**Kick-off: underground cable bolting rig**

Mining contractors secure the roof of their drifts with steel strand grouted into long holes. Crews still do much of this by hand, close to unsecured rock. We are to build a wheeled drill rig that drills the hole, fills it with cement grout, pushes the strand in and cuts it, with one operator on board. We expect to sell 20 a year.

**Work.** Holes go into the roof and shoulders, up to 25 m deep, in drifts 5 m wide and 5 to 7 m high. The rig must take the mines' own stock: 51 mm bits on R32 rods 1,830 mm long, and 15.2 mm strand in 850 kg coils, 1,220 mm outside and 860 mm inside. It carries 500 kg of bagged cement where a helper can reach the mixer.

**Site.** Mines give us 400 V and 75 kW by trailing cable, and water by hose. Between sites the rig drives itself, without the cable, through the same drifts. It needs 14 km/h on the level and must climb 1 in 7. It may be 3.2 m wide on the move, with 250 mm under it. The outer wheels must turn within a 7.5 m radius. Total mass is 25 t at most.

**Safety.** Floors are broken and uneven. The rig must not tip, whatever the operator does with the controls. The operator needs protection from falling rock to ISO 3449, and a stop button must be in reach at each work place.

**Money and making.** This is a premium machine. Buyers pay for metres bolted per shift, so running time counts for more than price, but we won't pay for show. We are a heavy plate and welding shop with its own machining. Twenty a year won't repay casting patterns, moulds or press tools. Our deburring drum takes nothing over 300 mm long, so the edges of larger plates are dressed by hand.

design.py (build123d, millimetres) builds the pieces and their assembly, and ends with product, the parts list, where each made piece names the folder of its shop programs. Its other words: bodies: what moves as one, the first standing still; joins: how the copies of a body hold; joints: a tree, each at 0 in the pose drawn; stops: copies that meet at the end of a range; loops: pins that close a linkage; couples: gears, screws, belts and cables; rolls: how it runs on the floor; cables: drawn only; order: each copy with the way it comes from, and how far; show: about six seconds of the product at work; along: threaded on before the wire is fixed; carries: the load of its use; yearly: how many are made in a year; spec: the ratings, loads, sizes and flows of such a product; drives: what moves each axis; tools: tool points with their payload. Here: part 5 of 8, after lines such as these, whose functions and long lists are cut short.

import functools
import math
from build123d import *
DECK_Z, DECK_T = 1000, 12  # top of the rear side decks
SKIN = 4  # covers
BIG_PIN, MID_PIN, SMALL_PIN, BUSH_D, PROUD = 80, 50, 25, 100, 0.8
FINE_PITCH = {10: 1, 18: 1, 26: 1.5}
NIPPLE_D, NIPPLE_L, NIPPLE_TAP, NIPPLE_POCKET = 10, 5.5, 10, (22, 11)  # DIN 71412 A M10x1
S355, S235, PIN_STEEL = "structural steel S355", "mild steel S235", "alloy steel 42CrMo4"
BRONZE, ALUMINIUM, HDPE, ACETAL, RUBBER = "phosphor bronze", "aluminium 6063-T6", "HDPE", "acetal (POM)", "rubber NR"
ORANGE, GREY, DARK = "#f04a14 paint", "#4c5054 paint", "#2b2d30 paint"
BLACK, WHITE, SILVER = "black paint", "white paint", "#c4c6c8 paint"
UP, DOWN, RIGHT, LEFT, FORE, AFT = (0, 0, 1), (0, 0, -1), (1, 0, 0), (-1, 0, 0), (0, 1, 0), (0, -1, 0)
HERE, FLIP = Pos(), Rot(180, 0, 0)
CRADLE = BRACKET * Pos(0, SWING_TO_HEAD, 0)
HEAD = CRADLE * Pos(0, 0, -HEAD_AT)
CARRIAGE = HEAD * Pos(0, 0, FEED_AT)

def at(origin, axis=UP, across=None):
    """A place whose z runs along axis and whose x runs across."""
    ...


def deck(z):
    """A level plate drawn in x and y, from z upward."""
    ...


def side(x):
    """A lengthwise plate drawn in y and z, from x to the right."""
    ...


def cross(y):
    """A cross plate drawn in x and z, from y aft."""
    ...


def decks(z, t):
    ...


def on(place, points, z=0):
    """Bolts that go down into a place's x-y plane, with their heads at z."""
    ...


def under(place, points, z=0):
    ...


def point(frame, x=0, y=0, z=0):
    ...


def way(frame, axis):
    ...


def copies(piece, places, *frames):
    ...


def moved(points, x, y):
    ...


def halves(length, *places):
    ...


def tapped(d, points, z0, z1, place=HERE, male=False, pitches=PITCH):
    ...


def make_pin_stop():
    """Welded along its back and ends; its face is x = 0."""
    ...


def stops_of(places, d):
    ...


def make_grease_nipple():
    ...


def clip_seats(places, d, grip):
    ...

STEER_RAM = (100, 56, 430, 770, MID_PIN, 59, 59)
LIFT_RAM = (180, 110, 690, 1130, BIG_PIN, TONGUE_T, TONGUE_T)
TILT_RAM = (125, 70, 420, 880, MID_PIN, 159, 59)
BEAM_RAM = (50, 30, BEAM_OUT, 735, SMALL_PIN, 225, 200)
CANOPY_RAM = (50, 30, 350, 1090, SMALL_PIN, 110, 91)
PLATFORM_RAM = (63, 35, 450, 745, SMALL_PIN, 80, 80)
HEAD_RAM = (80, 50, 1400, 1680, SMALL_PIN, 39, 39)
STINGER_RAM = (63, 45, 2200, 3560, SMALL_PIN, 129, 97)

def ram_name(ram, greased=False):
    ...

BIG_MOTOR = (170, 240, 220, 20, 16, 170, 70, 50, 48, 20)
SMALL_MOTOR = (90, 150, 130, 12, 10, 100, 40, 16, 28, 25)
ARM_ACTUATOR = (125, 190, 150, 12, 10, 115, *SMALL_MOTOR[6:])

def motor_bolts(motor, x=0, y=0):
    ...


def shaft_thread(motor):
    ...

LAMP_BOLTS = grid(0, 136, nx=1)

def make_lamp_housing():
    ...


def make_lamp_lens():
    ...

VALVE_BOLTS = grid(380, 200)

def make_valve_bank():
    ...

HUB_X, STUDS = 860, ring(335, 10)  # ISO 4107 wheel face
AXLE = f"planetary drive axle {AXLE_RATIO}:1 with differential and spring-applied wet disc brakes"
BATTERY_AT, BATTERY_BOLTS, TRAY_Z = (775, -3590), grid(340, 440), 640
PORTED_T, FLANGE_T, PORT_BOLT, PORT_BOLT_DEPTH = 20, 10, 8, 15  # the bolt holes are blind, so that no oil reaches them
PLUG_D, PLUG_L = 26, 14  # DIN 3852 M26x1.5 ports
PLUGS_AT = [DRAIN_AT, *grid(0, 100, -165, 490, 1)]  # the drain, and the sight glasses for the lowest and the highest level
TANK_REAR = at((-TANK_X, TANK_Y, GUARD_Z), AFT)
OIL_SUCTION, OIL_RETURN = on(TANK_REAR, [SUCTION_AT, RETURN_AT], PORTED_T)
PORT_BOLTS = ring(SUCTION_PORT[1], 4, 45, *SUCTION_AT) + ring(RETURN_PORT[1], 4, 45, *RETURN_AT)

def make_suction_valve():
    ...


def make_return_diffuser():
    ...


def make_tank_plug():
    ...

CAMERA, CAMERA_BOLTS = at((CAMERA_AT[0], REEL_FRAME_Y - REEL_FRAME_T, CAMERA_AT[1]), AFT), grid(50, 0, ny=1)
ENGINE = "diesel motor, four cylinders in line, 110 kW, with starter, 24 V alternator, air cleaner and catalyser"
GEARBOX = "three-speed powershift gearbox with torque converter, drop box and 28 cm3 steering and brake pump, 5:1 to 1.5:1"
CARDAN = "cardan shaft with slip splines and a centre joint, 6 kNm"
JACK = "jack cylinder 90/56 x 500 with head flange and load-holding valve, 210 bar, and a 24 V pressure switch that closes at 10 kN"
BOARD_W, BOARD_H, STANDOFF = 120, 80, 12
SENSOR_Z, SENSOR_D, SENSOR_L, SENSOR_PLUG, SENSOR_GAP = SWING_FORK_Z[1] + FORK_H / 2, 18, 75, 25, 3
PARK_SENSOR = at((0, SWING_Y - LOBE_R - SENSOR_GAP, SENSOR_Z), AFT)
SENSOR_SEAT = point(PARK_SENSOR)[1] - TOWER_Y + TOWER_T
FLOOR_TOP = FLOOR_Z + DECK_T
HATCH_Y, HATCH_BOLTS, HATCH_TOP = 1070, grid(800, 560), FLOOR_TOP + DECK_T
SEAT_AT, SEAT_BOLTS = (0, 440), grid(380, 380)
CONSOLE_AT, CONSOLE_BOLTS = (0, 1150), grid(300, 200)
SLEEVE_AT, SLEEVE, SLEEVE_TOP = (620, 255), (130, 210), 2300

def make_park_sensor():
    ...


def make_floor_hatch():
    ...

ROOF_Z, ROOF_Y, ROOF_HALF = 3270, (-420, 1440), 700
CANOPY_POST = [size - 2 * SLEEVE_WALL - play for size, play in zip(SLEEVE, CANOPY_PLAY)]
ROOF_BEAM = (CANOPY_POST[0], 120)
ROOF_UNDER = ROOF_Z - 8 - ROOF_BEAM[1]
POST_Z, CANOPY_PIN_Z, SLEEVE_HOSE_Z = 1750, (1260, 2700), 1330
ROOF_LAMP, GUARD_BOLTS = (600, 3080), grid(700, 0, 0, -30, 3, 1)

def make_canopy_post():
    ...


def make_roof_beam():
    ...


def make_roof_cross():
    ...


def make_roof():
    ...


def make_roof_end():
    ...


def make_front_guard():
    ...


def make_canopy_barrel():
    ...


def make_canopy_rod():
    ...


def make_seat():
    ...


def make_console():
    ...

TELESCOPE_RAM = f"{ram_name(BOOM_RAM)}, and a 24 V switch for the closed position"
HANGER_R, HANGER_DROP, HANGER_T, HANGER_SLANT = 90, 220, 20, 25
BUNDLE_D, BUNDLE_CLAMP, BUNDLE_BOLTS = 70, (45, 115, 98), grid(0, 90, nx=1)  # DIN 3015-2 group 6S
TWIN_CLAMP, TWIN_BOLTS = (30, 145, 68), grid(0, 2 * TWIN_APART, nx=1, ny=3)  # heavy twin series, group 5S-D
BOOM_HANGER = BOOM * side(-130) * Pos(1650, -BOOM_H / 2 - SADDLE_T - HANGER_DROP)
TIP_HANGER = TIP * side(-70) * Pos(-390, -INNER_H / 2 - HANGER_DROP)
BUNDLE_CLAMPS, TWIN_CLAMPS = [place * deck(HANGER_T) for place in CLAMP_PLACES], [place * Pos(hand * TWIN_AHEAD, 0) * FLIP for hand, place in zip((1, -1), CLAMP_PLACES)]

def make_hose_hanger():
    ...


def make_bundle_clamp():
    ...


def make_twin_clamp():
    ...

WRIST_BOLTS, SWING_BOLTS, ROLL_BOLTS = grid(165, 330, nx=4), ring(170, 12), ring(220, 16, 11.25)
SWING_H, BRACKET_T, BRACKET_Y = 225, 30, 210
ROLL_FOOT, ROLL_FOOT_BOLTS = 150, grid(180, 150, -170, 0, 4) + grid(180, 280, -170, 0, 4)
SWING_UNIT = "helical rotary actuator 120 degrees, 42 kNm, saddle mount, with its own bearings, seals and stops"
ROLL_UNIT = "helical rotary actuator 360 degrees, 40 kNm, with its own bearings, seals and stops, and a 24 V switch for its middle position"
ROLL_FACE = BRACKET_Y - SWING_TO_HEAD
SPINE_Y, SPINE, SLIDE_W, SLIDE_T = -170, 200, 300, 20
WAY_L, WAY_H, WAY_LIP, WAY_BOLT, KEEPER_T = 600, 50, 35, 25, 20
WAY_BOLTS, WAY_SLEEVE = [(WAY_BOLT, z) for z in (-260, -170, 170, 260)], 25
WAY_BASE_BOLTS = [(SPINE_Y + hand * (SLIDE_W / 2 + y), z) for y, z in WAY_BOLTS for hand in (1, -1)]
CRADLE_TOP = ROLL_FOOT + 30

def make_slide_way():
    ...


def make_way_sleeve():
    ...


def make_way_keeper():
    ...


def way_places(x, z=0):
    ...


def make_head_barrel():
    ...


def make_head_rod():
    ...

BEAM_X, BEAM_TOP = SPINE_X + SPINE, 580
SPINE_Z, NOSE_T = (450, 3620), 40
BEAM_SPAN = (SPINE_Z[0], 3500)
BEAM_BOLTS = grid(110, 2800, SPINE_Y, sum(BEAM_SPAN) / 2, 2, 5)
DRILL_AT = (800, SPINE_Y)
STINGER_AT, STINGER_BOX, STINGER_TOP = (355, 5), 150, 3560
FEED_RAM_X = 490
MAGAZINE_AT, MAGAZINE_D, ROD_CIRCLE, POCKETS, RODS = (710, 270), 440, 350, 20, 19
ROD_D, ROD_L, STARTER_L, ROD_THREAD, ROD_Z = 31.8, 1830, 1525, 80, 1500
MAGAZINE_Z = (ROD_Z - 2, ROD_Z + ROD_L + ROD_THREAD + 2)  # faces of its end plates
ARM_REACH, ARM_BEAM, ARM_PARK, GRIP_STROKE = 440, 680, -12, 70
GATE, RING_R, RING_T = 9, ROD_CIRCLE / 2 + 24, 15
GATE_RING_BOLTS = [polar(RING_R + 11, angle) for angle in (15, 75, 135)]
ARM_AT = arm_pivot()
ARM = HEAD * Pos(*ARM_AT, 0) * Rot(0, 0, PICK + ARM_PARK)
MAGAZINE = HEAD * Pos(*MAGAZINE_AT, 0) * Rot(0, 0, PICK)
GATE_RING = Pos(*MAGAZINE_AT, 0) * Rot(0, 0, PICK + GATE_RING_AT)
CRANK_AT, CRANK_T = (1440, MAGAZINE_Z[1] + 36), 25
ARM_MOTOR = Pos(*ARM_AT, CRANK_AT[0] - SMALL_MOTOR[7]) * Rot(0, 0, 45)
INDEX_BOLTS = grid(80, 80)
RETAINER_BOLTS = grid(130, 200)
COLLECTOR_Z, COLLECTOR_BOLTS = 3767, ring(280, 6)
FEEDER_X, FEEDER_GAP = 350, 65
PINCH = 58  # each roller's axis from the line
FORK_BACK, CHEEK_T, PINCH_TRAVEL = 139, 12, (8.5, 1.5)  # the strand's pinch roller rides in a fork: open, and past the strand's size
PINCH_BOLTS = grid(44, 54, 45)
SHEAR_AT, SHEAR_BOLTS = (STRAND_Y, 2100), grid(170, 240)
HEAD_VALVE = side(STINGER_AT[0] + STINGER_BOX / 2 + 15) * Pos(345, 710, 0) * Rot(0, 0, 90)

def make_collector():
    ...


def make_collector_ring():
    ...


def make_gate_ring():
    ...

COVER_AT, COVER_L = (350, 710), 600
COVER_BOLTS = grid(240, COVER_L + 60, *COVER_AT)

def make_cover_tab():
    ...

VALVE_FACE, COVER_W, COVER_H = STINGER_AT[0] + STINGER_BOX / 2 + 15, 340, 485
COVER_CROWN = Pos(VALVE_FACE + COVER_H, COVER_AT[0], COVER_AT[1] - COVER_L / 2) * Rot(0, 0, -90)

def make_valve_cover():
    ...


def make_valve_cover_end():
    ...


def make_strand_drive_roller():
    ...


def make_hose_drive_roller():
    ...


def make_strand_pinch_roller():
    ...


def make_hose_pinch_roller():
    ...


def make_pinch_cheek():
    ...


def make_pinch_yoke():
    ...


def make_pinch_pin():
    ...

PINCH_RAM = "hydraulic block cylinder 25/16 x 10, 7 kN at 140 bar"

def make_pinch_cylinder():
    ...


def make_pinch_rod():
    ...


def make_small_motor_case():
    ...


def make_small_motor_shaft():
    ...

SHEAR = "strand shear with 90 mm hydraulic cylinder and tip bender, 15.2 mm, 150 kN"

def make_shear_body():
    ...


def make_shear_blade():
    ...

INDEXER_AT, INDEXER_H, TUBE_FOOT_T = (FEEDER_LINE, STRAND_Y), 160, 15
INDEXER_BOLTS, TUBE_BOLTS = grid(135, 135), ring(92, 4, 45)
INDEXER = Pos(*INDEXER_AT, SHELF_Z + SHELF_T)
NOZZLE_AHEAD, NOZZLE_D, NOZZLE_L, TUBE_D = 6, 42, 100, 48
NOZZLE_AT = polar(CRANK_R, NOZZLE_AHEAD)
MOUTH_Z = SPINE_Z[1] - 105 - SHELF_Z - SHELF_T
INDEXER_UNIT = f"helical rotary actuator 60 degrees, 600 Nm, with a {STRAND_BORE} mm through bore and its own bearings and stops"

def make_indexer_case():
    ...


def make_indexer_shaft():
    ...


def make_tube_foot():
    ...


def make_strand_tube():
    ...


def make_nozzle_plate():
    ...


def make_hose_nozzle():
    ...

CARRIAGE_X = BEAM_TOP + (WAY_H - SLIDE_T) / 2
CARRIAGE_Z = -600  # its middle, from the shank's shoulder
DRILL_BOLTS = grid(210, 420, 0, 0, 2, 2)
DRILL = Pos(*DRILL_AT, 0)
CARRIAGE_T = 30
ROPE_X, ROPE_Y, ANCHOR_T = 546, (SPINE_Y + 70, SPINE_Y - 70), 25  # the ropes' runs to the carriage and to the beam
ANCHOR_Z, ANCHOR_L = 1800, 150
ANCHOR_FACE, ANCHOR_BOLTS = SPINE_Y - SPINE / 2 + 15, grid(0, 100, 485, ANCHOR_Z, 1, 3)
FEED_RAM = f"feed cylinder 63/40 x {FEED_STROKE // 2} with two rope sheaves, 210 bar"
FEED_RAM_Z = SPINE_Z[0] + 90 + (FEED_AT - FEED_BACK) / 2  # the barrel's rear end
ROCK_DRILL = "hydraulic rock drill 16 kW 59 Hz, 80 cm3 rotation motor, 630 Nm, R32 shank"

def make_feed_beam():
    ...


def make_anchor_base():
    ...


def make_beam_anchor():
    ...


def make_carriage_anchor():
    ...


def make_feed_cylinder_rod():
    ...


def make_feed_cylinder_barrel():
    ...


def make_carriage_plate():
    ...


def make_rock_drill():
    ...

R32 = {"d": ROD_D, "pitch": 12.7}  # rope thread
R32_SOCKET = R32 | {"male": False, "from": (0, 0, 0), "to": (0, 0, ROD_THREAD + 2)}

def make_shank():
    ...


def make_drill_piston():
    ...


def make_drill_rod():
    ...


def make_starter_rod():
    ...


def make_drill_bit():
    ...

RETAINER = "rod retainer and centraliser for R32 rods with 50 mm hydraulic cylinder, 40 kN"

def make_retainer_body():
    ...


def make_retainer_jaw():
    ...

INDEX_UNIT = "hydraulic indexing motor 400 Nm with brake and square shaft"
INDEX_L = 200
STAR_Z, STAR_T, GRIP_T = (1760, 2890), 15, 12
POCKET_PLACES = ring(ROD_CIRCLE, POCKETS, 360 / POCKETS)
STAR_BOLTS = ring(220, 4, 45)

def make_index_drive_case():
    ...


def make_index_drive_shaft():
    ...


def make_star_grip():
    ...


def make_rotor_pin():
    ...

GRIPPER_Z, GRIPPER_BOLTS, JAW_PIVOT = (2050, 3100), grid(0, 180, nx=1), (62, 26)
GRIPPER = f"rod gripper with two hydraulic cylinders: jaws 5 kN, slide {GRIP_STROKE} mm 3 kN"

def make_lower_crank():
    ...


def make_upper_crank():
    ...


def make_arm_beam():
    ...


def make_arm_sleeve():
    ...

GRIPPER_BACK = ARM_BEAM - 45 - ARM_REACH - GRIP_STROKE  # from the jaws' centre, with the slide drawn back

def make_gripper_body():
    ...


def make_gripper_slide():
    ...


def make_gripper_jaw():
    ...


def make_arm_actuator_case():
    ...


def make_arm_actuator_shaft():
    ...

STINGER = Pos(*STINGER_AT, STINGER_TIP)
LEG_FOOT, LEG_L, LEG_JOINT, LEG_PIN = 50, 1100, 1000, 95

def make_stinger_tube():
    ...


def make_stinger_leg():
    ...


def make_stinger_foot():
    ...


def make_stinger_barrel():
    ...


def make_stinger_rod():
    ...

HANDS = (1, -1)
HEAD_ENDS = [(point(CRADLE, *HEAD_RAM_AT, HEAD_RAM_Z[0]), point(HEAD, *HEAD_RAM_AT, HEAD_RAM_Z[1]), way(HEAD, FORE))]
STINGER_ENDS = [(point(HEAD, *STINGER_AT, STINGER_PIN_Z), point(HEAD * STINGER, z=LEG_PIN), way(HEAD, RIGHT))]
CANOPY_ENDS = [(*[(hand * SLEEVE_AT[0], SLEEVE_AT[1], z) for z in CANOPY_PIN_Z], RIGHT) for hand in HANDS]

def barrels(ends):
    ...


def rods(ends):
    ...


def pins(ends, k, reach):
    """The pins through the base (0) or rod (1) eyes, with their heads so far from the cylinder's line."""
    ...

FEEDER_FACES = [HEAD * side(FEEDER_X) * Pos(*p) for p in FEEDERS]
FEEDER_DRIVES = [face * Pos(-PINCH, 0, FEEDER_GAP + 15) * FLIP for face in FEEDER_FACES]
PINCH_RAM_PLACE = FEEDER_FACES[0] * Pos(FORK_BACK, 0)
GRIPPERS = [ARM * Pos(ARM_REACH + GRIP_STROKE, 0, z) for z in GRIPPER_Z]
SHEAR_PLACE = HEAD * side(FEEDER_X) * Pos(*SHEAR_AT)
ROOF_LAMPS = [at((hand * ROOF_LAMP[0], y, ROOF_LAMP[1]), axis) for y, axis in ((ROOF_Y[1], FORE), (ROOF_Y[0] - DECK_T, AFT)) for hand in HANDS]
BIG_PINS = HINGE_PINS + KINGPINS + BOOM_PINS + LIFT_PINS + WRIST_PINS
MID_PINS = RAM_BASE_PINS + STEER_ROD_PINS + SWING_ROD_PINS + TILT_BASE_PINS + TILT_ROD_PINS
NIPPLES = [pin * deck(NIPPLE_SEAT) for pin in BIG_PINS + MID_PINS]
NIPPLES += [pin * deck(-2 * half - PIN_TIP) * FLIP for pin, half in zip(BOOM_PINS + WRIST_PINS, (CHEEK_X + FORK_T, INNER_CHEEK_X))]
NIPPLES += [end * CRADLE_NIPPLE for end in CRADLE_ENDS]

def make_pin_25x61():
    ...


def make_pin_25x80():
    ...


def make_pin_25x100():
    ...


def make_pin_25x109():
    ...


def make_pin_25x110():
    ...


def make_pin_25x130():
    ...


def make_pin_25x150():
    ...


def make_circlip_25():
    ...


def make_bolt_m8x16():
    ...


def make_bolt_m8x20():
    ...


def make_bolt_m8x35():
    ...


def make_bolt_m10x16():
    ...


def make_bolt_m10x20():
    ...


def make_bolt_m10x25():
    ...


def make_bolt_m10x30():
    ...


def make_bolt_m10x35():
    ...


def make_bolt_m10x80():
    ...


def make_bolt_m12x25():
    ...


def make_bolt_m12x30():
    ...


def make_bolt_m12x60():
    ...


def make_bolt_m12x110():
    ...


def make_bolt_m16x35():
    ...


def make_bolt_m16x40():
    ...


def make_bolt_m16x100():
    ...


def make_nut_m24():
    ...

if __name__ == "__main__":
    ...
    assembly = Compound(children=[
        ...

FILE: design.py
        *copies(make_star_grip(), [deck(STAR_Z[0] - GRIP_T), deck(STAR_Z[1] + STAR_T)], MAGAZINE),  # Star grip
        *copies(make_bolt_m10x25(), under(HERE, STAR_BOLTS, STAR_Z[0] - GRIP_T) + on(HERE, STAR_BOLTS, STAR_Z[1] + STAR_T + GRIP_T), MAGAZINE),  # Bolt M10x25
        *copies(make_index_drive_shaft(), [deck(MAGAZINE_Z[0] + INDEX_L)], MAGAZINE),  # Index drive shaft
        *copies(make_index_drive_case(), [Pos(*MAGAZINE_AT, MAGAZINE_Z[0])], HEAD),  # Index drive case
        *copies(make_drill_rod(), on(HERE, POCKET_PLACES[:RODS], ROD_Z), MAGAZINE),  # Drill rod
        *copies(make_bolt_m10x35(), under(Pos(*MAGAZINE_AT, MAGAZINE_Z[0] - 20), INDEX_BOLTS), HEAD),  # Bolt M10x35
        *copies(make_rotor_pin(), [Pos(*MAGAZINE_AT, MAGAZINE_Z[1] + 20)], HEAD),  # Rotor pin
        *copies(make_gate_ring(), [GATE_RING * deck(z) for z in (MAGAZINE_Z[0], MAGAZINE_Z[1] - RING_T)], HEAD),  # Gate ring
        *copies(make_bolt_m8x35(), under(GATE_RING, GATE_RING_BOLTS, MAGAZINE_Z[0] - 20) + on(GATE_RING, GATE_RING_BOLTS, MAGAZINE_Z[1] + 20), HEAD),  # Bolt M8x35
        # Rod arm
        *copies(make_arm_beam(), [Pos(ARM_BEAM, 0, CRANK_AT[0] + CRANK_T)], ARM),  # Arm beam

        *copies(make_arm_sleeve(), [at((ARM_BEAM - 45, 0, z + v), RIGHT) for z in GRIPPER_Z for _, v in GRIPPER_BOLTS], ARM),  # Arm sleeve
        *copies(make_lower_crank(), [deck(CRANK_AT[0])], ARM),  # Lower crank
        *copies(make_upper_crank(), [deck(CRANK_AT[1])], ARM),  # Upper crank
        *copies(make_gripper_body(), [HERE], *GRIPPERS),  # Gripper body
        *copies(make_gripper_slide(), [HERE], *GRIPPERS),  # Gripper slide
        *copies(make_gripper_jaw(), [HERE, FLIP], *GRIPPERS),  # Gripper jaw
        *copies(make_bolt_m12x110(), on(side(GRIPPER_BACK), GRIPPER_BOLTS, 90), *GRIPPERS),  # Bolt M12x110
        *copies(make_arm_actuator_shaft(), [deck(CRANK_AT[0] - SMALL_MOTOR[7])], ARM),  # Arm actuator shaft
        *copies(make_arm_actuator_case(), [ARM_MOTOR], HEAD),  # Arm actuator case
        *copies(make_bolt_m10x25(), under(ARM_MOTOR, motor_bolts(ARM_ACTUATOR), -12), HEAD),  # Bolt M10x25
        *copies(make_pin_25x61(), [Pos(*ARM_AT, CRANK_AT[1] + CRANK_T)], HEAD),  # Pin 25x61
        *copies(make_circlip_25(), clip_seats([Pos(*ARM_AT, CRANK_AT[1] + CRANK_T)], 25, 61), HEAD),  # Circlip 25
        # Drill feed
        *copies(make_feed_beam(), [Pos(BEAM_X, SPINE_Y, BEAM_SPAN[0])], HEAD),  # Feed beam
        *copies(make_bolt_m12x30(), on(side(BEAM_X), BEAM_BOLTS, 15), HEAD),  # Bolt M12x30
        *copies(make_anchor_base(), [cross(ANCHOR_FACE + 20)], HEAD),  # Anchor base
        *copies(make_beam_anchor(), [deck(ANCHOR_Z - ANCHOR_L / 2 - ANCHOR_T), deck(ANCHOR_Z + ANCHOR_L / 2)], HEAD),  # Beam anchor
        *copies(make_bolt_m16x35(), on(cross(ANCHOR_FACE), ANCHOR_BOLTS, 15), HEAD),  # Bolt M16x35
        *copies(make_feed_cylinder_rod(), [Pos(FEED_RAM_X, SPINE_Y, SPINE_Z[0])], HEAD),  # Feed cylinder rod
        *copies(make_feed_cylinder_barrel(), [Pos(FEED_RAM_X, SPINE_Y, FEED_RAM_Z)], HEAD),  # Feed cylinder barrel
        *copies(make_nut_m24(), under(HERE, [(FEED_RAM_X, SPINE_Y)], SPINE_Z[0] - NOSE_T), HEAD),  # Nut M24
        *copies(make_retainer_body(), [Pos(*DRILL_AT, SPINE_Z[1])], HEAD),  # Retainer body
        *copies(make_retainer_jaw(), [Pos(*DRILL_AT, SPINE_Z[1])], HEAD),  # Retainer jaw
        *copies(make_bolt_m12x60(), on(Pos(*DRILL_AT, SPINE_Z[1]), RETAINER_BOLTS, NOSE_T), HEAD),  # Bolt M12x60
        *copies(make_slide_way(), way_places(CARRIAGE_X - WAY_H, CARRIAGE_Z), CARRIAGE),  # Slide way
        *copies(make_way_sleeve(), on(side(CARRIAGE_X - WAY_H) * Pos(0, CARRIAGE_Z), WAY_BASE_BOLTS), CARRIAGE),  # Way sleeve
        *copies(make_way_keeper(), way_places(CARRIAGE_X - WAY_H - KEEPER_T, CARRIAGE_Z), CARRIAGE),  # Way keeper
        *copies(make_carriage_plate(), [side(CARRIAGE_X) * Pos(0, CARRIAGE_Z)], CARRIAGE),  # Carriage plate
        *copies(make_carriage_anchor(), [deck(CARRIAGE_Z - 40 - ANCHOR_T), deck(CARRIAGE_Z + 40)], CARRIAGE),  # Carriage anchor
        *copies(make_bolt_m16x100(), on(side(CARRIAGE_X) * Pos(0, CARRIAGE_Z), WAY_BASE_BOLTS, CARRIAGE_T), CARRIAGE),  # Bolt M16x100
        *copies(make_rock_drill(), [DRILL], CARRIAGE),  # Rock drill
        *copies(make_shank(), [DRILL], CARRIAGE),  # Shank
        *copies(make_drill_piston(), [DRILL], CARRIAGE),  # Drill piston
        *copies(make_bolt_m16x40(), on(side(CARRIAGE_X + CARRIAGE_T) * Pos(SPINE_Y, CARRIAGE_Z), DRILL_BOLTS, 20), CARRIAGE),  # Bolt M16x40
        *copies(make_starter_rod(), [DRILL], CARRIAGE),  # Starter rod
        *copies(make_drill_bit(), [DRILL * deck(STARTER_L)], CARRIAGE),  # Drill bit
        *copies(make_collector(), [Pos(*DRILL_AT, COLLECTOR_Z)], HEAD),  # Collector
        *copies(make_collector_ring(), [Pos(*DRILL_AT, COLLECTOR_Z + 12)], HEAD),  # Collector ring
        *copies(make_bolt_m10x30(), on(Pos(*DRILL_AT, COLLECTOR_Z), COLLECTOR_BOLTS, 20), HEAD),  # Bolt M10x30
        # Strand and hose feeders
        *copies(make_pinch_cheek(), [deck(1), deck(FEEDER_GAP - CHEEK_T - 1)], FEEDER_FACES[0]),  # Pinch cheek
        *copies(make_pinch_yoke(), [side(FORK_BACK - 15)], FEEDER_FACES[0]),  # Pinch yoke
        *copies(make_pinch_cylinder(), [HERE], PINCH_RAM_PLACE),  # Pinch cylinder
        *copies(make_pinch_rod(), [HERE], PINCH_RAM_PLACE),  # Pinch rod
        *copies(make_bolt_m10x30(), under(side(-15), [(0, FEEDER_GAP / 2)]), PINCH_RAM_PLACE),  # Bolt M10x30
        *copies(make_strand_pinch_roller(), [Pos(PINCH, 0, CHEEK_T + 2)], FEEDER_FACES[0]),  # Strand pinch roller
        *copies(make_pinch_pin(), [Pos(PINCH, 0, FEEDER_GAP / 2 - 30)], FEEDER_FACES[0]),  # Pinch pin
        *copies(make_strand_drive_roller(), [Pos(-PINCH, 0, 1)], FEEDER_FACES[0]),  # Strand drive roller
        *copies(make_bolt_m10x80(), on(HERE, PINCH_BOLTS, FEEDER_GAP), PINCH_RAM_PLACE),  # Bolt M10x80
        *copies(make_hose_pinch_roller(), [Pos(PINCH, 0, 1)], FEEDER_FACES[1]),  # Hose pinch roller
        *copies(make_pin_25x100(), [Pos(PINCH, 0, FEEDER_GAP + 15)], FEEDER_FACES[1]),  # Pin 25x100
        *copies(make_circlip_25(), clip_seats([Pos(PINCH, 0, FEEDER_GAP + 15)], 25, 100), FEEDER_FACES[1]),  # Circlip 25
        *copies(make_hose_drive_roller(), [Pos(-PINCH, 0, 1)], FEEDER_FACES[1]),  # Hose drive roller
        *copies(make_small_motor_case(), [HERE], *FEEDER_DRIVES),  # Small motor case
        *copies(make_small_motor_shaft(), [HERE], *FEEDER_DRIVES),  # Small motor shaft
        *copies(make_bolt_m10x25(), under(HERE, motor_bolts(SMALL_MOTOR), -12), *FEEDER_DRIVES),  # Bolt M10x25
        *copies(make_shear_body(), [HERE], SHEAR_PLACE),  # Shear body
        *copies(make_shear_blade(), [HERE], SHEAR_PLACE),  # Shear blade
        *copies(make_bolt_m12x30(), on(HERE, SHEAR_BOLTS, 12), SHEAR_PLACE),  # Bolt M12x30
        # Indexer
        *copies(make_indexer_case(), [HERE], HEAD * INDEXER),  # Indexer case
        *copies(make_indexer_shaft(), [HERE], HEAD * INDEXER),  # Indexer shaft
        *copies(make_bolt_m12x30(), on(HERE, INDEXER_BOLTS, 15), HEAD * INDEXER),  # Bolt M12x30
        *copies(make_tube_foot(), [deck(INDEXER_H)], HEAD * INDEXER),  # Tube foot
        *copies(make_strand_tube(), [deck(INDEXER_H + TUBE_FOOT_T)], HEAD * INDEXER),  # Strand tube
        *copies(make_nozzle_plate(), [deck(MOUTH_Z - 55)], HEAD * INDEXER),  # Nozzle plate
        *copies(make_hose_nozzle(), [Pos(*NOZZLE_AT, MOUTH_Z - NOZZLE_L)], HEAD * INDEXER),  # Hose nozzle
        *copies(make_bolt_m10x30(), on(deck(INDEXER_H), TUBE_BOLTS, TUBE_FOOT_T), HEAD * INDEXER),  # Bolt M10x30
        # Head valves
        *copies(make_valve_bank(), [HEAD_VALVE], HEAD),  # Valve bank
        *copies(make_bolt_m12x30(), on(HEAD_VALVE, VALVE_BOLTS, 15), HEAD),  # Bolt M12x30
        *copies(make_valve_cover(), halves(COVER_L, COVER_CROWN), HEAD),  # Valve cover
        *copies(make_valve_cover_end(), [COVER_CROWN * deck(z) for z in (-5, COVER_L)], HEAD),  # Valve cover end
        *copies(make_cover_tab(), [side(VALVE_FACE) * Pos(*COVER_AT) * Rot(0, 0, angle) * Pos(0, COVER_L / 2 + 30) for angle in (0, 180)], HEAD),  # Cover tab
        *copies(make_bolt_m8x20(), on(side(VALVE_FACE), COVER_BOLTS, 5), HEAD),  # Bolt M8x20
        # Rear stinger
        *copies(make_stinger_leg(), [deck(LEG_FOOT)], HEAD * STINGER),  # Stinger leg
        *copies(make_stinger_foot(), [HERE], HEAD * STINGER),  # Stinger foot
        *copies(make_stinger_tube(), [deck(LEG_JOINT)], HEAD * STINGER),  # Stinger tube
        *copies(make_stinger_barrel(), barrels(STINGER_ENDS)),  # Stinger barrel
        *copies(make_stinger_rod(), rods(STINGER_ENDS)),  # Stinger rod
        *copies(make_pin_25x110(), pins(STINGER_ENDS, 1, 55)),  # Pin 25x110
        *copies(make_circlip_25(), clip_seats(pins(STINGER_ENDS, 1, 55), 25, 110)),  # Circlip 25
        *copies(make_pin_25x150(), pins(STINGER_ENDS, 0, -STINGER_BOX / 2)),  # Pin 25x150
        *copies(make_circlip_25(), clip_seats(pins(STINGER_ENDS, 0, -STINGER_BOX / 2), 25, 150)),  # Circlip 25
        *copies(make_head_barrel(), barrels(HEAD_ENDS)),  # Head barrel
        *copies(make_head_rod(), rods(HEAD_ENDS)),  # Head rod
        *copies(make_pin_25x80(), pins(HEAD_ENDS, 1, 40)),  # Pin 25x80
        *copies(make_circlip_25(), clip_seats(pins(HEAD_ENDS, 1, 40), 25, 80)),  # Circlip 25
        # The head in its cradle
        *copies(make_slide_way(), way_places(CRADLE_TOP), CRADLE),  # Slide way
        *copies(make_way_sleeve(), [sleeve for place in way_places(CRADLE_TOP) for sleeve in on(place, WAY_BOLTS)], CRADLE),  # Way sleeve
        *copies(make_way_keeper(), way_places(CRADLE_TOP + WAY_H), CRADLE),  # Way keeper
        *copies(make_bolt_m16x100(), under(side(ROLL_FOOT), WAY_BASE_BOLTS), CRADLE),  # Bolt M16x100
        *copies(make_pin_25x80(), pins(HEAD_ENDS, 0, 40)),  # Pin 25x80
        *copies(make_circlip_25(), clip_seats(pins(HEAD_ENDS, 0, 40), 25, 80)),  # Circlip 25
        # Seat, console and canopy
        *copies(make_floor_hatch(), [Pos(0, HATCH_Y, FLOOR_TOP)]),  # Floor hatch
        *copies(make_bolt_m12x25(), on(Pos(0, HATCH_Y, FLOOR_TOP), HATCH_BOLTS, DECK_T)),  # Bolt M12x25
        *copies(make_console(), [Pos(*CONSOLE_AT, HATCH_TOP)]),  # Console
        *copies(make_bolt_m12x25(), on(Pos(*CONSOLE_AT, HATCH_TOP), CONSOLE_BOLTS, 10)),  # Bolt M12x25
        *copies(make_seat(), [Pos(*SEAT_AT, FLOOR_TOP)]),  # Seat
        *copies(make_bolt_m10x20(), on(Pos(*SEAT_AT, FLOOR_TOP), SEAT_BOLTS, 10)),  # Bolt M10x20
        *copies(make_roof_cross(), [at((ROOF_BEAM[0] / 2 - SLEEVE_AT[0], y, ROOF_Z - 58), RIGHT) for y in (-300, SLEEVE_AT[1], 1300)]),  # Roof cross
        *copies(make_roof_beam(), [at((hand * SLEEVE_AT[0], ROOF_Y[0], ROOF_UNDER + ROOF_BEAM[1] / 2), FORE) for hand in HANDS]),  # Roof beam
        *copies(make_canopy_post(), [Pos(hand * SLEEVE_AT[0], SLEEVE_AT[1], POST_Z) for hand in HANDS]),  # Canopy post
        *copies(make_roof(), [at((0, ROOF_Y[1] - DECK_T, ROOF_Z), AFT)]),  # Roof
        *copies(make_roof_end(), [cross(y) for y in ROOF_Y]),  # Roof end
        *copies(make_canopy_barrel(), barrels(CANOPY_ENDS)),  # Canopy barrel
        *copies(make_canopy_rod(), rods(CANOPY_ENDS)),  # Canopy rod
        *copies(make_pin_25x109(), pins(CANOPY_ENDS, 1, CANOPY_POST[0] / 2)),  # Pin 25x109
        *copies(make_circlip_25(), clip_seats(pins(CANOPY_ENDS, 1, CANOPY_POST[0] / 2), 25, 109)),  # Circlip 25
        *copies(make_front_guard(), [Pos(0, ROOF_Y[1], 0) * side(-450)]),  # Front guard
        *copies(make_bolt_m10x16(), under(cross(ROOF_Y[1] + SKIN), moved(GUARD_BOLTS, 0, 3230))),  # Bolt M10x16
        *copies(make_lamp_housing(), ROOF_LAMPS),  # Lamp housing
        *copies(make_lamp_lens(), ROOF_LAMPS),  # Lamp lens
        *copies(make_bolt_m8x16(), [bolt for lamp in ROOF_LAMPS for bolt in on(lamp, LAMP_BOLTS, 6)]),  # Bolt M8x16
        *copies(make_pin_25x130(), pins(CANOPY_ENDS, 0, SLEEVE[0] / 2)),  # Pin 25x130
        *copies(make_circlip_25(), clip_seats(pins(CANOPY_ENDS, 0, SLEEVE[0] / 2), 25, 130)),  # Circlip 25
        # Pin stops and grease nipples
        *copies(make_pin_stop(), stops_of(BIG_PINS, BIG_PIN) + stops_of(MID_PINS, MID_PIN)),  # Pin stop
        *copies(make_grease_nipple(), NIPPLES),  # Grease nipple
        # Oil tank fittings
        *copies(make_suction_valve(), [OIL_SUCTION]),  # Suction valve
        *copies(make_return_diffuser(), [OIL_RETURN]),  # Return diffuser
        *copies(make_bolt_m8x20(), on(TANK_REAR, PORT_BOLTS, PORTED_T + FLANGE_T)),  # Bolt M8x20
        *copies(make_tank_plug(), on(TANK_REAR, PLUGS_AT, PORTED_T)),  # Tank plug
        # Stability interlock
        *copies(make_park_sensor(), [PARK_SENSOR]),  # Park sensor
        # Hose hangers
        *copies(make_hose_hanger(), [BOOM_HANGER, TIP_HANGER * decks(0, HANGER_T)[1]]),  # Hose hanger
        *copies(make_bundle_clamp(), BUNDLE_CLAMPS),  # Bundle clamp
        *copies(make_bolt_m12x110(), on(HERE, BUNDLE_BOLTS, BUNDLE_CLAMP[2]), *BUNDLE_CLAMPS),  # Bolt M12x110
        *copies(make_twin_clamp(), TWIN_CLAMPS),  # Twin clamp
        *copies(make_bolt_m10x80(), on(HERE, TWIN_BOLTS, TWIN_CLAMP[2]), *TWIN_CLAMPS),  # Bolt M10x80
    ])


# ======== The product ========
def made(material, finish):
    return {"material": material, "finish": finish}


def bought(name, material, finish, kg, **more):
    return {"bought": name, "material": material, "finish": finish, "grams": round(1000 * kg, 1), **more}


def named(piece, first=1, last=None):
    return [f"{piece}-{k}" for k in range(first, (last or first) + 1)]


def joined(kind, copy, *others):
    return [[copy, other, kind] for other in others]


def put(what, *moves):
    """A step of the assembly; moves: (direction, length), from the place outward."""
    if len(moves) == 1:
        return {"put": what, "from": moves[0][0], "travel": moves[0][1]}
    return {"put": what, "path": [[length * v for v in direction] for direction, length in moves]}


def hinge(name, parent, child, where, axis, span=None, **more):
    return {"name": name, "type": "hinge", "on": parent, "moves": child, "at": where, "axis": axis, **({"range": span} if span else {}), **more}


def slide(name, parent, child, where, axis, span, **more):
    return hinge(name, parent, child, where, axis, span, **more) | {"type": "slide"}


def spin(name, parent, place, **more):
    """A body of that name that turns all round about a place's z."""
    return hinge(name, parent, name, point(place), way(place, UP), **more)


def ram_joints(name, parent, ram, ends):
    base, eye, axis = ends
    out = math.dist(base, eye) - ram[3]
    line = tuple((Vector(eye) - Vector(base)).normalized())
    return [hinge(f"{name} barrel", parent, f"{name} barrel", base, axis, [-60, 60]), slide(f"{name} rod", f"{name} barrel", f"{name} rod", eye, line, [-out, ram[2] - out])]


def geared(follows, driver, ratio, *between):
    return {"follows": follows, "drive": driver, "ratio": ratio, "between": list(between), "unit": True}


def drive(joint, fixed, moving, rated, speed, brake=True):
    """The relief valves let a drive give a fifth more than its rating."""
    return {"joint": joint, "by": [fixed, moving], "rated": rated, "peak": round(1.2 * rated), "speed": speed, "brake": brake}


PIECES = {
    "Long bush": made(BRONZE, "bronze"),
    "Short bush": made(BRONZE, "bronze"),
    "Big motor case": bought("hydraulic orbital motor 400 cm3 with bearing support and square shaft", "cast iron", DARK, 27),
    "Big motor shaft": bought("hydraulic orbital motor 400 cm3 with bearing support and square shaft", "steel", "steel", 8, threads=shaft_thread(BIG_MOTOR)),
    "Lamp housing": bought("LED work lamp 24 V 50 W", "aluminium", BLACK, 1.1),
    "Lamp lens": bought("LED work lamp 24 V 50 W", "PC", "white plastic", 0.1),
    "Red lamp": bought("LED tail lamp, red, 24 V 6 W", "PC", "red plastic", 0.5),
    "Stop box": bought("emergency stop station 68 x 68 with fixing lugs, 40 mm head, 2 NC", "ABS", "yellow plastic", 0.12),
    "Stop button": bought("emergency stop station 68 x 68 with fixing lugs, 40 mm head, 2 NC", "PA6", "red plastic", 0.03),
    "Valve bank": bought("six-section proportional hydraulic valve bank with relief and diverter valves, 24 V 1.2 A a coil, 250 bar", "cast iron", DARK, 55),
    "Front axle": bought(AXLE, "ductile iron", DARK, 445),
    "Rear axle": bought(AXLE, "ductile iron", DARK, 445),
    "Axle pinion": bought(AXLE, "alloy steel", "steel", 9),
    "Axle hub": bought(AXLE, "ductile iron", DARK, 98, threads=tapped(20, STUDS, 0, 40, male=True)),
    "Rim": bought("wheel 12.00-20 with mining tyre on an 8.5-20 rim", "steel", DARK, 62),
    "Tyre": bought("wheel 12.00-20 with mining tyre on an 8.5-20 rim", "rubber", "black rubber", 105),
    "Cradle seat": made(S355, ORANGE),
    "Cradle end": made(S355, ORANGE),
    "Trunnion": made(PIN_STEEL, "steel"),
    "Rear rail": made(S355, ORANGE),
    "Cradle cross": made(S355, ORANGE),
    "Engine cross": made(S355, ORANGE),
    "Hinge cross": made(S355, ORANGE),
    "Belly plate": made(S355, ORANGE),
    "Hinge top": made(S355, ORANGE),
    "Filter block": bought("oil filter block, 20 um pressure and 10 um return, with electric filling pump and two brake accumulators", "steel", DARK, 95),
    "Engine bearer": made(S355, ORANGE),
    "Hinge tongue": made(S355, ORANGE),
    "Steering arm": made(S355, ORANGE),
    "Tail plate": made(S355, ORANGE),
    "Outrigger": made(S355, ORANGE),
    "Tray hanger": made(S355, ORANGE),
    "Jack shelf": made(S355, ORANGE),
    "Battery tray": made(S355, ORANGE),
    "Right deck": made(S355, ORANGE),
    "Left deck": made(S355, ORANGE),
    "Right mudguard": made(S235, ORANGE),
    "Left mudguard": made(S235, ORANGE),
    "Oil tank shell": made(S235, ORANGE),
    "Fuel tank shell": made(S235, ORANGE),
    "Tank end": made(S235, ORANGE),
    "Filler cap": bought("push-in filler cap with 10 um breather filter for a 60 mm hole", "rubber NBR", "black rubber", 0.2),
    "Ported tank end": made(S235, ORANGE),
    "Suction valve": bought("tank-wall suction strainer 125 um, 300 l/min, with bypass, lockable shut-off valve, NBR gasket, and 63 and 32 mm hose tails with clamps", "steel", "zinc steel", 6),
    "Return diffuser": bought("tank-wall return diffuser 250 l/min with 0.5 bar check valve, NBR gasket, and 32 mm hose tail with clamp", "steel", "zinc steel", 3.2),
    "Tank plug": bought("oil sight and drain plug M26x1.5 with fused window and captive NBR seal", "steel", "zinc steel", 0.08, threads=tapped(PLUG_D, [(0, 0)], 0, -PLUG_L, male=True, pitches=FINE_PITCH)),
    "Fuel grommet": bought("tank grommet for a 60 mm hole and a 12 mm hose", "rubber NBR", "black rubber", 0.05),
    "Side frame": made(S355, ORANGE),
    "Strand inlet": made(S355, ORANGE),
    "Tail door": made(S235, GREY),
    "Middle door": made(S235, GREY),
    "Arch door": made(S235, GREY),
    "Tail skirt": made(S235, ORANGE),
    "Jack skirt": made(S235, ORANGE),
    "Front hood": made(S235, ORANGE),
    "Rear hood": made(S235, ORANGE),
    "Lifting eye": made(S355, ORANGE),
    "Right pillar": made(S235, ORANGE),
    "Left pillar": made(S235, ORANGE),
    "Pillar cap": made(S235, ORANGE),
    "Motor stand": made(S355, ORANGE),
    "Slip ring stand": made(S355, ORANGE),
    "Reel frame": made(S355, ORANGE),
    "Reel post": made(S355, ORANGE),
    "Reel arm": made(S355, ORANGE),
    "Reel stay": made(S355, ORANGE),
    "Spindle": made(S355, "steel"),
    "Roller stub": made(S355, "steel"),
    "Guard roller": made(HDPE, "white plastic"),
    "Roller washer": made(S235, DARK),
    "Camera hood": made(S235, ORANGE),
    "Camera": bought("reversing camera 24 V 3 W", "aluminium", BLACK, 0.6, threads=tapped(8, CAMERA_BOLTS, 0, 16)),
    "Right pole": made(S355, ORANGE),
    "Left pole": made(S355, ORANGE),
    "Corner pole": made(S355, ORANGE),
    "Pole cap": bought("push-on rubber end cap for 25 mm rod, white", "rubber EPDM", "white rubber", 0.15),
    "Fairlead plate": made(S355, ORANGE),
    "Fairlead roller": made(S355, "zinc steel"),
    "Tail handle": made(S235, ORANGE),
    "Reel hub": made(S355, ORANGE),
    "Reel back": made(S355, ORANGE),
    "Reel rim": made(S235, ORANGE),
    "Hub disc": made(S355, ORANGE),
    "Coil arm": made(S355, ORANGE),
    "Strand coil": bought("coil of 15.2 mm seven-wire strand, 775 m", "steel", "blackened steel", 850),
    "Clamp disc": made(S355, ORANGE),
    "Reel spoke": made(S355, ORANGE),
    "Reel ring": made(S355, ORANGE),
    "Spindle cap": made(S355, ORANGE),
    "Cable flange": made(S355, ORANGE),
    "Cable core": made(S235, ORANGE),
    "Trailing cable": bought("trailing cable 3 x 50 mm2 + earth, 1000 V, 120 m, wound", "rubber", "black rubber", 480),
    "Slip ring case": bought("slip ring unit 4 x 200 A 1000 V with bearing support", "aluminium", GREY, 16),
    "Slip ring shaft": bought("slip ring unit 4 x 200 A 1000 V with bearing support", "steel", "steel", 8),
    "Diesel engine": bought(ENGINE, "cast iron", GREY, 450),
    "Crankshaft": bought(ENGINE, "steel", "steel", 70),
    "Gearbox": bought(GEARBOX, "cast iron", DARK, 290),
    "Gearbox input": bought(GEARBOX, "alloy steel", "steel", 40),
    "Gearbox front output": bought(GEARBOX, "alloy steel", "steel", 35),
    "Gearbox rear output": bought(GEARBOX, "alloy steel", "steel", 15),
    "Axle shaft": bought("splined drive shaft 50 x 315", "steel", "steel", 4.8),
    "Rear cardan": bought(CARDAN, "steel", BLACK, 21),
    "Front cardan": bought(CARDAN, "steel", BLACK, 29),
    "Cardan cross": bought(CARDAN, "steel", "steel", 2),
    "Radiator": bought("radiator with charge air and transmission oil cooler", "aluminium", BLACK, 70),
    "Power pack": bought("power pack: IEC 250M motor 55 kW 400/690 V, 100 cm3 piston pump and 33 cm3 gear pump", "cast iron", "blue paint", 520),
    "Compressor": bought("screw compressor 1 m3/min 7 bar, 7.5 kW, with shank lubricator", "steel", GREY, 140),
    "Water pump": bought("water booster pump 100 l/min 15 bar, 4 kW, with 30 kW oil cooler", "stainless steel", "blue paint", 85),
    "Dust collector": bought("cement dust collector with filter cartridge and fan", "steel", GREY, 60),
    "Battery box": bought("battery box with two 12 V 145 Ah batteries, main switch and 150 A fuse", "PP", "black plastic", 95, threads=tapped(12, BATTERY_BOLTS, 0, 25)),
    "Jack barrel": bought(JACK, "steel", ORANGE, 24),
    "Jack rod": bought(JACK, "steel", "chrome", 17, threads=tapped(20, [(0, 0)], 0, 50)),
    "Jack foot": made(S355, ORANGE),
    "Cabinet base": made(S235, GREY),
    "Cabinet back": made(S235, GREY),
    "Cabinet shell": made(S235, GREY),
    "Cable grommet": bought("cable grommet for a 44 mm hole, with a membrane, for cables to 35 mm", "rubber EPDM", "black rubber", 0.02),
    "Cabinet front": made(S235, GREY),
    "Door gasket": made(RUBBER, "black rubber"),
    "Cabinet door": made(S235, GREY),
    "Earth stud": bought("earthing screw M8 x 16, stainless", "stainless steel", "steel", 0.012, threads=tapped(8, [(0, 0)], 0, -16, male=True)),
    "Earth lock washer": bought("toothed lock washer DIN 6798 A 8.4", "spring steel", "zinc steel", 0.001),
    "Earth lug": bought("ring lug DIN 46234 8-25", "copper", "zinc steel", 0.008),
    "Starter": bought("star-delta starter 55 kW with main breaker 160 A, earth-leakage relay, contactors, overload relay and two motor breakers", "PA6", "light grey plastic", 24),
    "Charger": bought("fused transformer 230 V 16 A with battery charger 24 V 40 A", "steel", DARK, 45),
    "Controller": bought("mobile machine controller 24 V, 48 valve outputs of 2 A, 16 switch inputs, CAN", "aluminium", BLACK, 2.5),
    "Standoff": bought("hexagon standoff M4 x 12, male-female", "brass", "brass", 0.004, threads=tapped(4, [(0, 0)], 0, -6, male=True) + tapped(4, [(0, 0)], STANDOFF, 3)),
    "Stop relay board": made("FR4", "green"),
    "Screw M4x8": {"bought": "ISO7045 M4x8"},
    "Front rail": made(S355, ORANGE),
    "Front cross": made(S355, ORANGE),
    "Hinge fork": made(S355, ORANGE),
    "Cylinder lug": made(S355, ORANGE),
    "Axle seat": made(S355, ORANGE),
    "Boom support": made(S355, ORANGE),
    "Park sensor": bought("inductive sensor M18x1 x 75, range 5 mm, 24 V, IP67, with lock nut and keyed plug", "stainless steel", "steel", 0.08, threads=tapped(SENSOR_D, [(0, 0)], SENSOR_SEAT, 0, male=True, pitches=FINE_PITCH)),
    "Swing fork": made(S355, ORANGE),
    "Front belly": made(S355, ORANGE),
    "Nose deck": made(S355, ORANGE),
    "Nose cross": made(S355, ORANGE),
    "Beam housing": made(S355, ORANGE),
    "Bumper": made(S355, ORANGE),
    "Floor": made(S355, ORANGE),
    "Floor hatch": made(S235, DARK),
    "Entry step": made(S355, ORANGE),
    "Jack beam": made(S355, ORANGE),
    "Beam end": made(S355, ORANGE),
    "Jack housing": made(S355, ORANGE),
    "Jack seat": made(S355, ORANGE),
    "Jack cap": made(S235, ORANGE),
    "Beam barrel": bought(ram_name(BEAM_RAM), "steel", ORANGE, 9.3),
    "Beam rod": bought(ram_name(BEAM_RAM), "steel", "chrome", 5.9),
    "Canopy sleeve": made(S355, ORANGE),
    "Canopy post": made(S355, ORANGE),
    "Roof beam": made(S355, ORANGE),
    "Roof cross": made(S355, ORANGE),
    "Roof": made(S235, ORANGE),
    "Roof end": made(S355, ORANGE),
    "Front guard": made(S235, BLACK),
    "Canopy barrel": bought(ram_name(CANOPY_RAM), "steel", ORANGE, 14.3),
    "Canopy rod": bought(ram_name(CANOPY_RAM), "steel", "chrome", 6.8),
    "Seat": bought("operator's seat with steel frame, suspension and belt", "steel", "black plastic", 42),
    "Console": bought("driving and bolting console 24 V with steering wheel, joysticks, display and stop button", "steel", DARK, 60),
    "Dash hood": made(S235, ORANGE),
    "Dash front": made(S235, ORANGE),
    "Curtain": made(RUBBER, "black rubber"),
    "Lamp stalk": made(S235, ORANGE),
    "Panel stand": made(S235, ORANGE),
    "Mixer panel": bought("mixer and pump control panel 24 V, IP66", "stainless steel", "white paint", 5),
    "Strand guide box": made(S235, ORANGE),
    "Guide box side": made(S235, ORANGE),
    "Side deck": made(S355, ORANGE),
    "Side beam": made(S355, ORANGE),
    "Deck gusset": made(S355, ORANGE),
    "Rear side guard": made(S235, ORANGE),
    "Front side guard": made(S235, ORANGE),
    "Fold post": made(S355, ORANGE),
    "Fold lug": made(S355, ORANGE),
    "Hoop": made(S355, ORANGE),
    "Hoop bar": made(S235, ORANGE),
    "Stake": made(S355, ORANGE),
    "Stake cap": made(S235, ORANGE),
    "Socket": made(S235, ORANGE),
    "Hand rail": made(S355, ORANGE),

    "Mixer leg": made(S355, ORANGE),
    "Mixer bottom": made(S235, ORANGE),
    "Bearing cover": made(S235, ORANGE),
    "Mixer drum": made(S235, ORANGE),
    "Mixer shoulder": made(S235, ORANGE),
    "Mixer neck": made(S235, ORANGE),
    "Mixer flange": made(S235, ORANGE),
    "Lid flange": made(S235, WHITE),
    "Lid band": made(S235, WHITE),
    "Lid top": made(S235, WHITE),
    "Paddle": made(S355, "steel"),
    "Paddle hub": made(S355, "steel"),
    "Paddle foot": made(S355, "steel"),
    "Grout pump": bought("progressive cavity grout pump 40 bar with hydraulic motor", "steel", DARK, 130),
    "Inlet gasket": made(RUBBER, "black rubber"),
    "Platform beam": made(S355, ORANGE),
    "Platform end": made(S355, ORANGE),
    "Platform grating": made(S355, ORANGE),
    "Fold boss": made(S355, ORANGE),
    "Platform step": made(S235, ORANGE),
    "Platform barrel": bought(ram_name(PLATFORM_RAM), "steel", ORANGE, 10.7),
    "Platform rod": bought(ram_name(PLATFORM_RAM), "steel", "chrome", 6.4),
    "Steering barrel": bought(ram_name(STEER_RAM, greased=True), "steel", ORANGE, 22.6),
    "Steering rod": bought(ram_name(STEER_RAM, greased=True), "steel", "chrome", 16.8),
    "Pedestal tongue": made(S355, ORANGE),
    "Pedestal back": made(S355, ORANGE),
    "Pedestal cheek": made(S355, ORANGE),
    "Pedestal lug": made(S355, ORANGE),
    "Swing lever": made(S355, ORANGE),
    "Outer boom": made(S355, ORANGE),
    "Boom cheek": made(S355, ORANGE),
    "Lift lug": made(S355, ORANGE),
    "Lift saddle": made(S355, ORANGE),
    "Boom band": made(S355, ORANGE),
    "Hose reel stand": made(S355, ORANGE),
    "Front pad": made(BRONZE, "bronze"),
    "Rear pad": made(ACETAL, "white plastic"),
    "Screw M10x25": {"bought": "ISO10642 M10x25"},
    "Inner boom": made(S355, ORANGE),
    "Tip cheek": made(S355, ORANGE),
    "Tilt block": made(S355, ORANGE),
    "Tilt bracket": made(S355, ORANGE),
    "Tilt cross": made(S355, ORANGE),
    "Hose hanger": made(S355, ORANGE),
    "Bundle clamp": bought("split hose clamp DIN 3015-2 group 6S for 70 mm, with cover plate", "aluminium", BLACK, 1.1),
    "Twin clamp": bought("split heavy twin hose clamp, group 5S-D, with inserts for 2 x 24 mm and cover plate", "aluminium", BLACK, 0.7),
    "Lift barrel": bought(ram_name(LIFT_RAM, greased=True), "steel", ORANGE, 82.1),
    "Lift rod": bought(ram_name(LIFT_RAM, greased=True), "steel", "chrome", 83.5),
    "Telescope barrel": bought(TELESCOPE_RAM, "steel", ORANGE, 80.2),
    "Telescope rod": bought(TELESCOPE_RAM, "steel", "chrome", 64.0),
    "Tilt barrel": bought(ram_name(TILT_RAM, greased=True), "steel", ORANGE, 48.3),
    "Tilt rod": bought(ram_name(TILT_RAM, greased=True), "steel", "chrome", 28.3),
    "Hose flange": made(S235, ORANGE),
    "Hose core": made(S235, ORANGE),
    "Hose reel hub": made(S355, ORANGE),
    "Swivel seat": made(S355, ORANGE),
    "Grout swivel": bought("rotary union DN25 for grout, 50 bar, flanged", "steel", ORANGE, 3.5),
    "Shaft washer": made(S235, "zinc steel"),
    "Grout hose": bought("grout hose, polyethylene 25 mm, 35 m, wound", "HDPE", "white plastic", 12),
    "Wrist plate": made(S355, ORANGE),
    "Wrist tongue": made(S355, ORANGE),
    "Wrist ear": made(S355, ORANGE),
    "Swing actuator case": bought(SWING_UNIT, "steel", ORANGE, 135, threads=tapped(20, WRIST_BOLTS, 0, -35, cross(-160))),
    "Swing actuator shaft": bought(SWING_UNIT, "steel", "steel", 70, threads=tapped(20, SWING_BOLTS, SWING_H, SWING_H - 24) + tapped(20, SWING_BOLTS, -SWING_H, 24 - SWING_H)),
    "Bracket arm": made(S355, ORANGE),
    "Bracket face": made(S355, ORANGE),
    "Roll actuator shaft": bought(ROLL_UNIT, "steel", "steel", 85, threads=tapped(20, ROLL_BOLTS, 0, -35, cross(ROLL_FACE))),
    "Roll actuator case": bought(ROLL_UNIT, "steel", ORANGE, 185, threads=tapped(20, ROLL_FOOT_BOLTS, 0, -35, side(ROLL_FOOT))),
    "Slide way": made(ACETAL, "black plastic"),
    "Way sleeve": made(S355, "steel"),
    "Way keeper": made(S355, ORANGE),
    "Cradle plate": made(S355, ORANGE),
    "Cradle cover": made(S235, ORANGE),
    "Cradle cover end": made(S235, ORANGE),
    "Cradle lug": made(S355, ORANGE),
    "Head barrel": bought(ram_name(HEAD_RAM), "steel", ORANGE, 28.3),
    "Head rod": bought(ram_name(HEAD_RAM), "steel", "chrome", 25.8),
    "Head spine": made(S355, ORANGE),
    "Head slide": made(S355, "steel"),
    "Stinger housing": made(S355, ORANGE),
    "Spine end": made(S355, ORANGE),
    "Nose plate": made(S355, ORANGE),
    "Nose lug": made(S355, ORANGE),
    "Nose tube": made(S355, ORANGE),
    "Collector flange": made(S355, ORANGE),
    "Collector": made(RUBBER, "black rubber"),
    "Collector ring": made(S235, ORANGE),
    "Rod ring": made(S355, ORANGE),
    "Gate ring": made(S355, ORANGE),
    "Magazine foot": made(S355, ORANGE),
    "Magazine top": made(S355, ORANGE),
    "Arm boss": made(S355, ORANGE),
    "Magazine housing": made(S235, ORANGE),
    "Arm motor seat": made(S355, ORANGE),
    "Cover tab": made(S235, ORANGE),
    "Valve plate": made(S355, ORANGE),
    "Valve cover": made(S235, ORANGE),
    "Valve cover end": made(S235, ORANGE),
    "Hose guard": made(S235, ORANGE),
    "Feeder plate": made(S355, ORANGE),
    "Feeder guide": made(S355, ORANGE),
    "Strand feeder cover": made(S355, ORANGE),
    "Hose feeder cover": made(S355, ORANGE),
    "Strand drive roller": made(PIN_STEEL, "blackened steel"),
    "Hose drive roller": made(PIN_STEEL, "blackened steel"),
    "Strand pinch roller": made(PIN_STEEL, "blackened steel"),
    "Hose pinch roller": made(PIN_STEEL, "blackened steel"),
    "Pinch cheek": made(S355, "steel"),
    "Pinch yoke": made(S355, "steel"),
    "Pinch pin": bought("hardened dowel 25 m6 x 60", "alloy steel", "steel", 0.23),
    "Pinch cylinder": bought(PINCH_RAM, "steel", DARK, 2.2),
    "Pinch rod": bought(PINCH_RAM, "steel", "chrome", 0.1, threads=tapped(10, [(0, FEEDER_GAP / 2)], 0, 20, side(0))),
    "Small motor case": bought("hydraulic orbital motor 160 cm3 with square shaft", "cast iron", ORANGE, 6),
    "Small motor shaft": bought("hydraulic orbital motor 160 cm3 with square shaft", "steel", "steel", 1.5),
    "Shear body": bought(SHEAR, "steel", ORANGE, 34),
    "Shear blade": bought(SHEAR, "tool steel", "steel", 2),
    "Indexer shelf": made(S355, ORANGE),
    "Indexer case": bought(INDEXER_UNIT, "steel", ORANGE, 10),
    "Indexer shaft": bought(INDEXER_UNIT, "steel", "steel", 5, threads=tapped(10, TUBE_BOLTS, INDEXER_H, INDEXER_H - 20)),
    "Tube foot": made(S355, SILVER),
    "Strand tube": made(S355, SILVER),
    "Nozzle plate": made(S355, SILVER),
    "Hose nozzle": made(S355, SILVER),
    "Feed beam": made(ALUMINIUM, ORANGE),
    "Anchor base": made(S355, DARK),
    "Beam anchor": made(S355, DARK),
    "Carriage anchor": made(S355, ORANGE),
    "Feed cylinder rod": bought(FEED_RAM, "steel", "chrome", 13, threads=tapped(24, [(0, 0)], 0, -NOSE_T - 26, male=True)),
    "Feed cylinder barrel": bought(FEED_RAM, "steel", DARK, 24),
    "Carriage plate": made(S355, ORANGE),
    "Rear feed stop": made(S355, ORANGE),
    "Front feed stop": made(S355, ORANGE),
    "Rock drill": bought(ROCK_DRILL, "alloy steel", DARK, 114),
    "Shank": bought(ROCK_DRILL, "alloy steel", "steel", 8, threads=[R32 | {"male": True, "from": (0, 0, 0), "to": (0, 0, ROD_THREAD)}]),
    "Drill piston": bought(ROCK_DRILL, "alloy steel", "steel", 5),
    "Drill rod": bought("extension rod R32 male-female, 31.8 x 1830", "alloy steel", "steel", 11),
    "Starter rod": bought("starter rod R32 male-female, 31.8 x 1525", "alloy steel", "steel", 9.5, threads=[R32_SOCKET, R32 | {"male": True, "from": (0, 0, STARTER_L), "to": (0, 0, STARTER_L + ROD_THREAD)}]),
    "Drill bit": bought("button bit 51 mm, R32", "alloy steel", "brass", 1.1, threads=[R32_SOCKET]),
    "Retainer body": bought(RETAINER, "steel", ORANGE, 30, threads=tapped(12, RETAINER_BOLTS, 0, -25)),
    "Retainer jaw": bought(RETAINER, "tool steel", "steel", 1.5),
    "Index drive case": bought(INDEX_UNIT, "cast iron", ORANGE, 14, threads=tapped(10, INDEX_BOLTS, 0, 22)),
    "Index drive shaft": bought(INDEX_UNIT, "steel", "steel", 1.5),
    "Rotor foot": made(S355, ORANGE),
    "Rotor tube": made(S355, ORANGE),
    "Rotor top": made(S355, ORANGE),
    "Star wheel": made(S355, ORANGE),
    "Star grip": made(RUBBER, "black rubber"),
    "Rotor pin": made(PIN_STEEL, "steel"),
    "Lower crank": made(S355, ORANGE),
    "Upper crank": made(S355, ORANGE),
    "Arm beam": made(S355, ORANGE),
    "Arm sleeve": made(S355, ORANGE),
    "Gripper body": bought(GRIPPER, "steel", ORANGE, 13, threads=tapped(12, GRIPPER_BOLTS, 0, -28, side(GRIPPER_BACK))),
    "Gripper slide": bought(GRIPPER, "steel", ORANGE, 6),
    "Gripper jaw": bought(GRIPPER, "tool steel", "steel", 0.9),
    "Arm actuator case": bought("helical rotary actuator 90 degrees, 700 Nm, square shaft", "steel", ORANGE, 14),
    "Arm actuator shaft": bought("helical rotary actuator 90 degrees, 700 Nm, square shaft", "steel", "steel", 2),
    "Stinger tube": made(S355, SILVER),
    "Stinger leg": made(S355, ORANGE),
    "Stinger foot": made(S355, ORANGE),
    "Stinger barrel": bought(ram_name(STINGER_RAM), "steel", ORANGE, 51.9),
    "Stinger rod": bought(ram_name(STINGER_RAM), "steel", "chrome", 44.7),
    "Pin 25x41": made(PIN_STEEL, "steel"),
    "Pin 25x61": made(PIN_STEEL, "steel"),
    "Pin 25x80": made(PIN_STEEL, "steel"),
    "Pin 25x100": made(PIN_STEEL, "steel"),
    "Pin 25x101": made(PIN_STEEL, "steel"),
    "Pin 25x109": made(PIN_STEEL, "steel"),
    "Pin 25x110": made(PIN_STEEL, "steel"),
    "Pin 25x122": made(PIN_STEEL, "steel"),
    "Pin 25x130": made(PIN_STEEL, "steel"),
    "Pin 25x150": made(PIN_STEEL, "steel"),
    "Pin 25x204": made(PIN_STEEL, "steel"),
    "Pin 25x225": made(PIN_STEEL, "steel"),
    "Pin 25x250": made(PIN_STEEL, "steel"),
    "Pin 50x110": made(PIN_STEEL, "steel"),
    "Pin 50x200": made(PIN_STEEL, "steel"),
    "Pin 50x305": made(PIN_STEEL, "steel"),
    "Pin 50x380": made(PIN_STEEL, "steel"),
    "Pin 80x152": made(PIN_STEEL, "steel"),
    "Pin 80x305": made(PIN_STEEL, "steel"),
    "Pin 80x462": made(PIN_STEEL, "steel"),
    "Pin stop": made(S355, ORANGE),
    "Grease nipple": bought("grease nipple DIN 71412 A M10x1, taper thread", "steel", "zinc steel", 0.007, threads=tapped(NIPPLE_D, [(0, 0)], 0, -NIPPLE_L, male=True, pitches=FINE_PITCH)),
    "Circlip 25": bought("shaft circlip DIN 471 25 x 1.2, groove 23.9 x 1.3", "spring steel", "blackened spring steel", 0.0018, flexible=True),
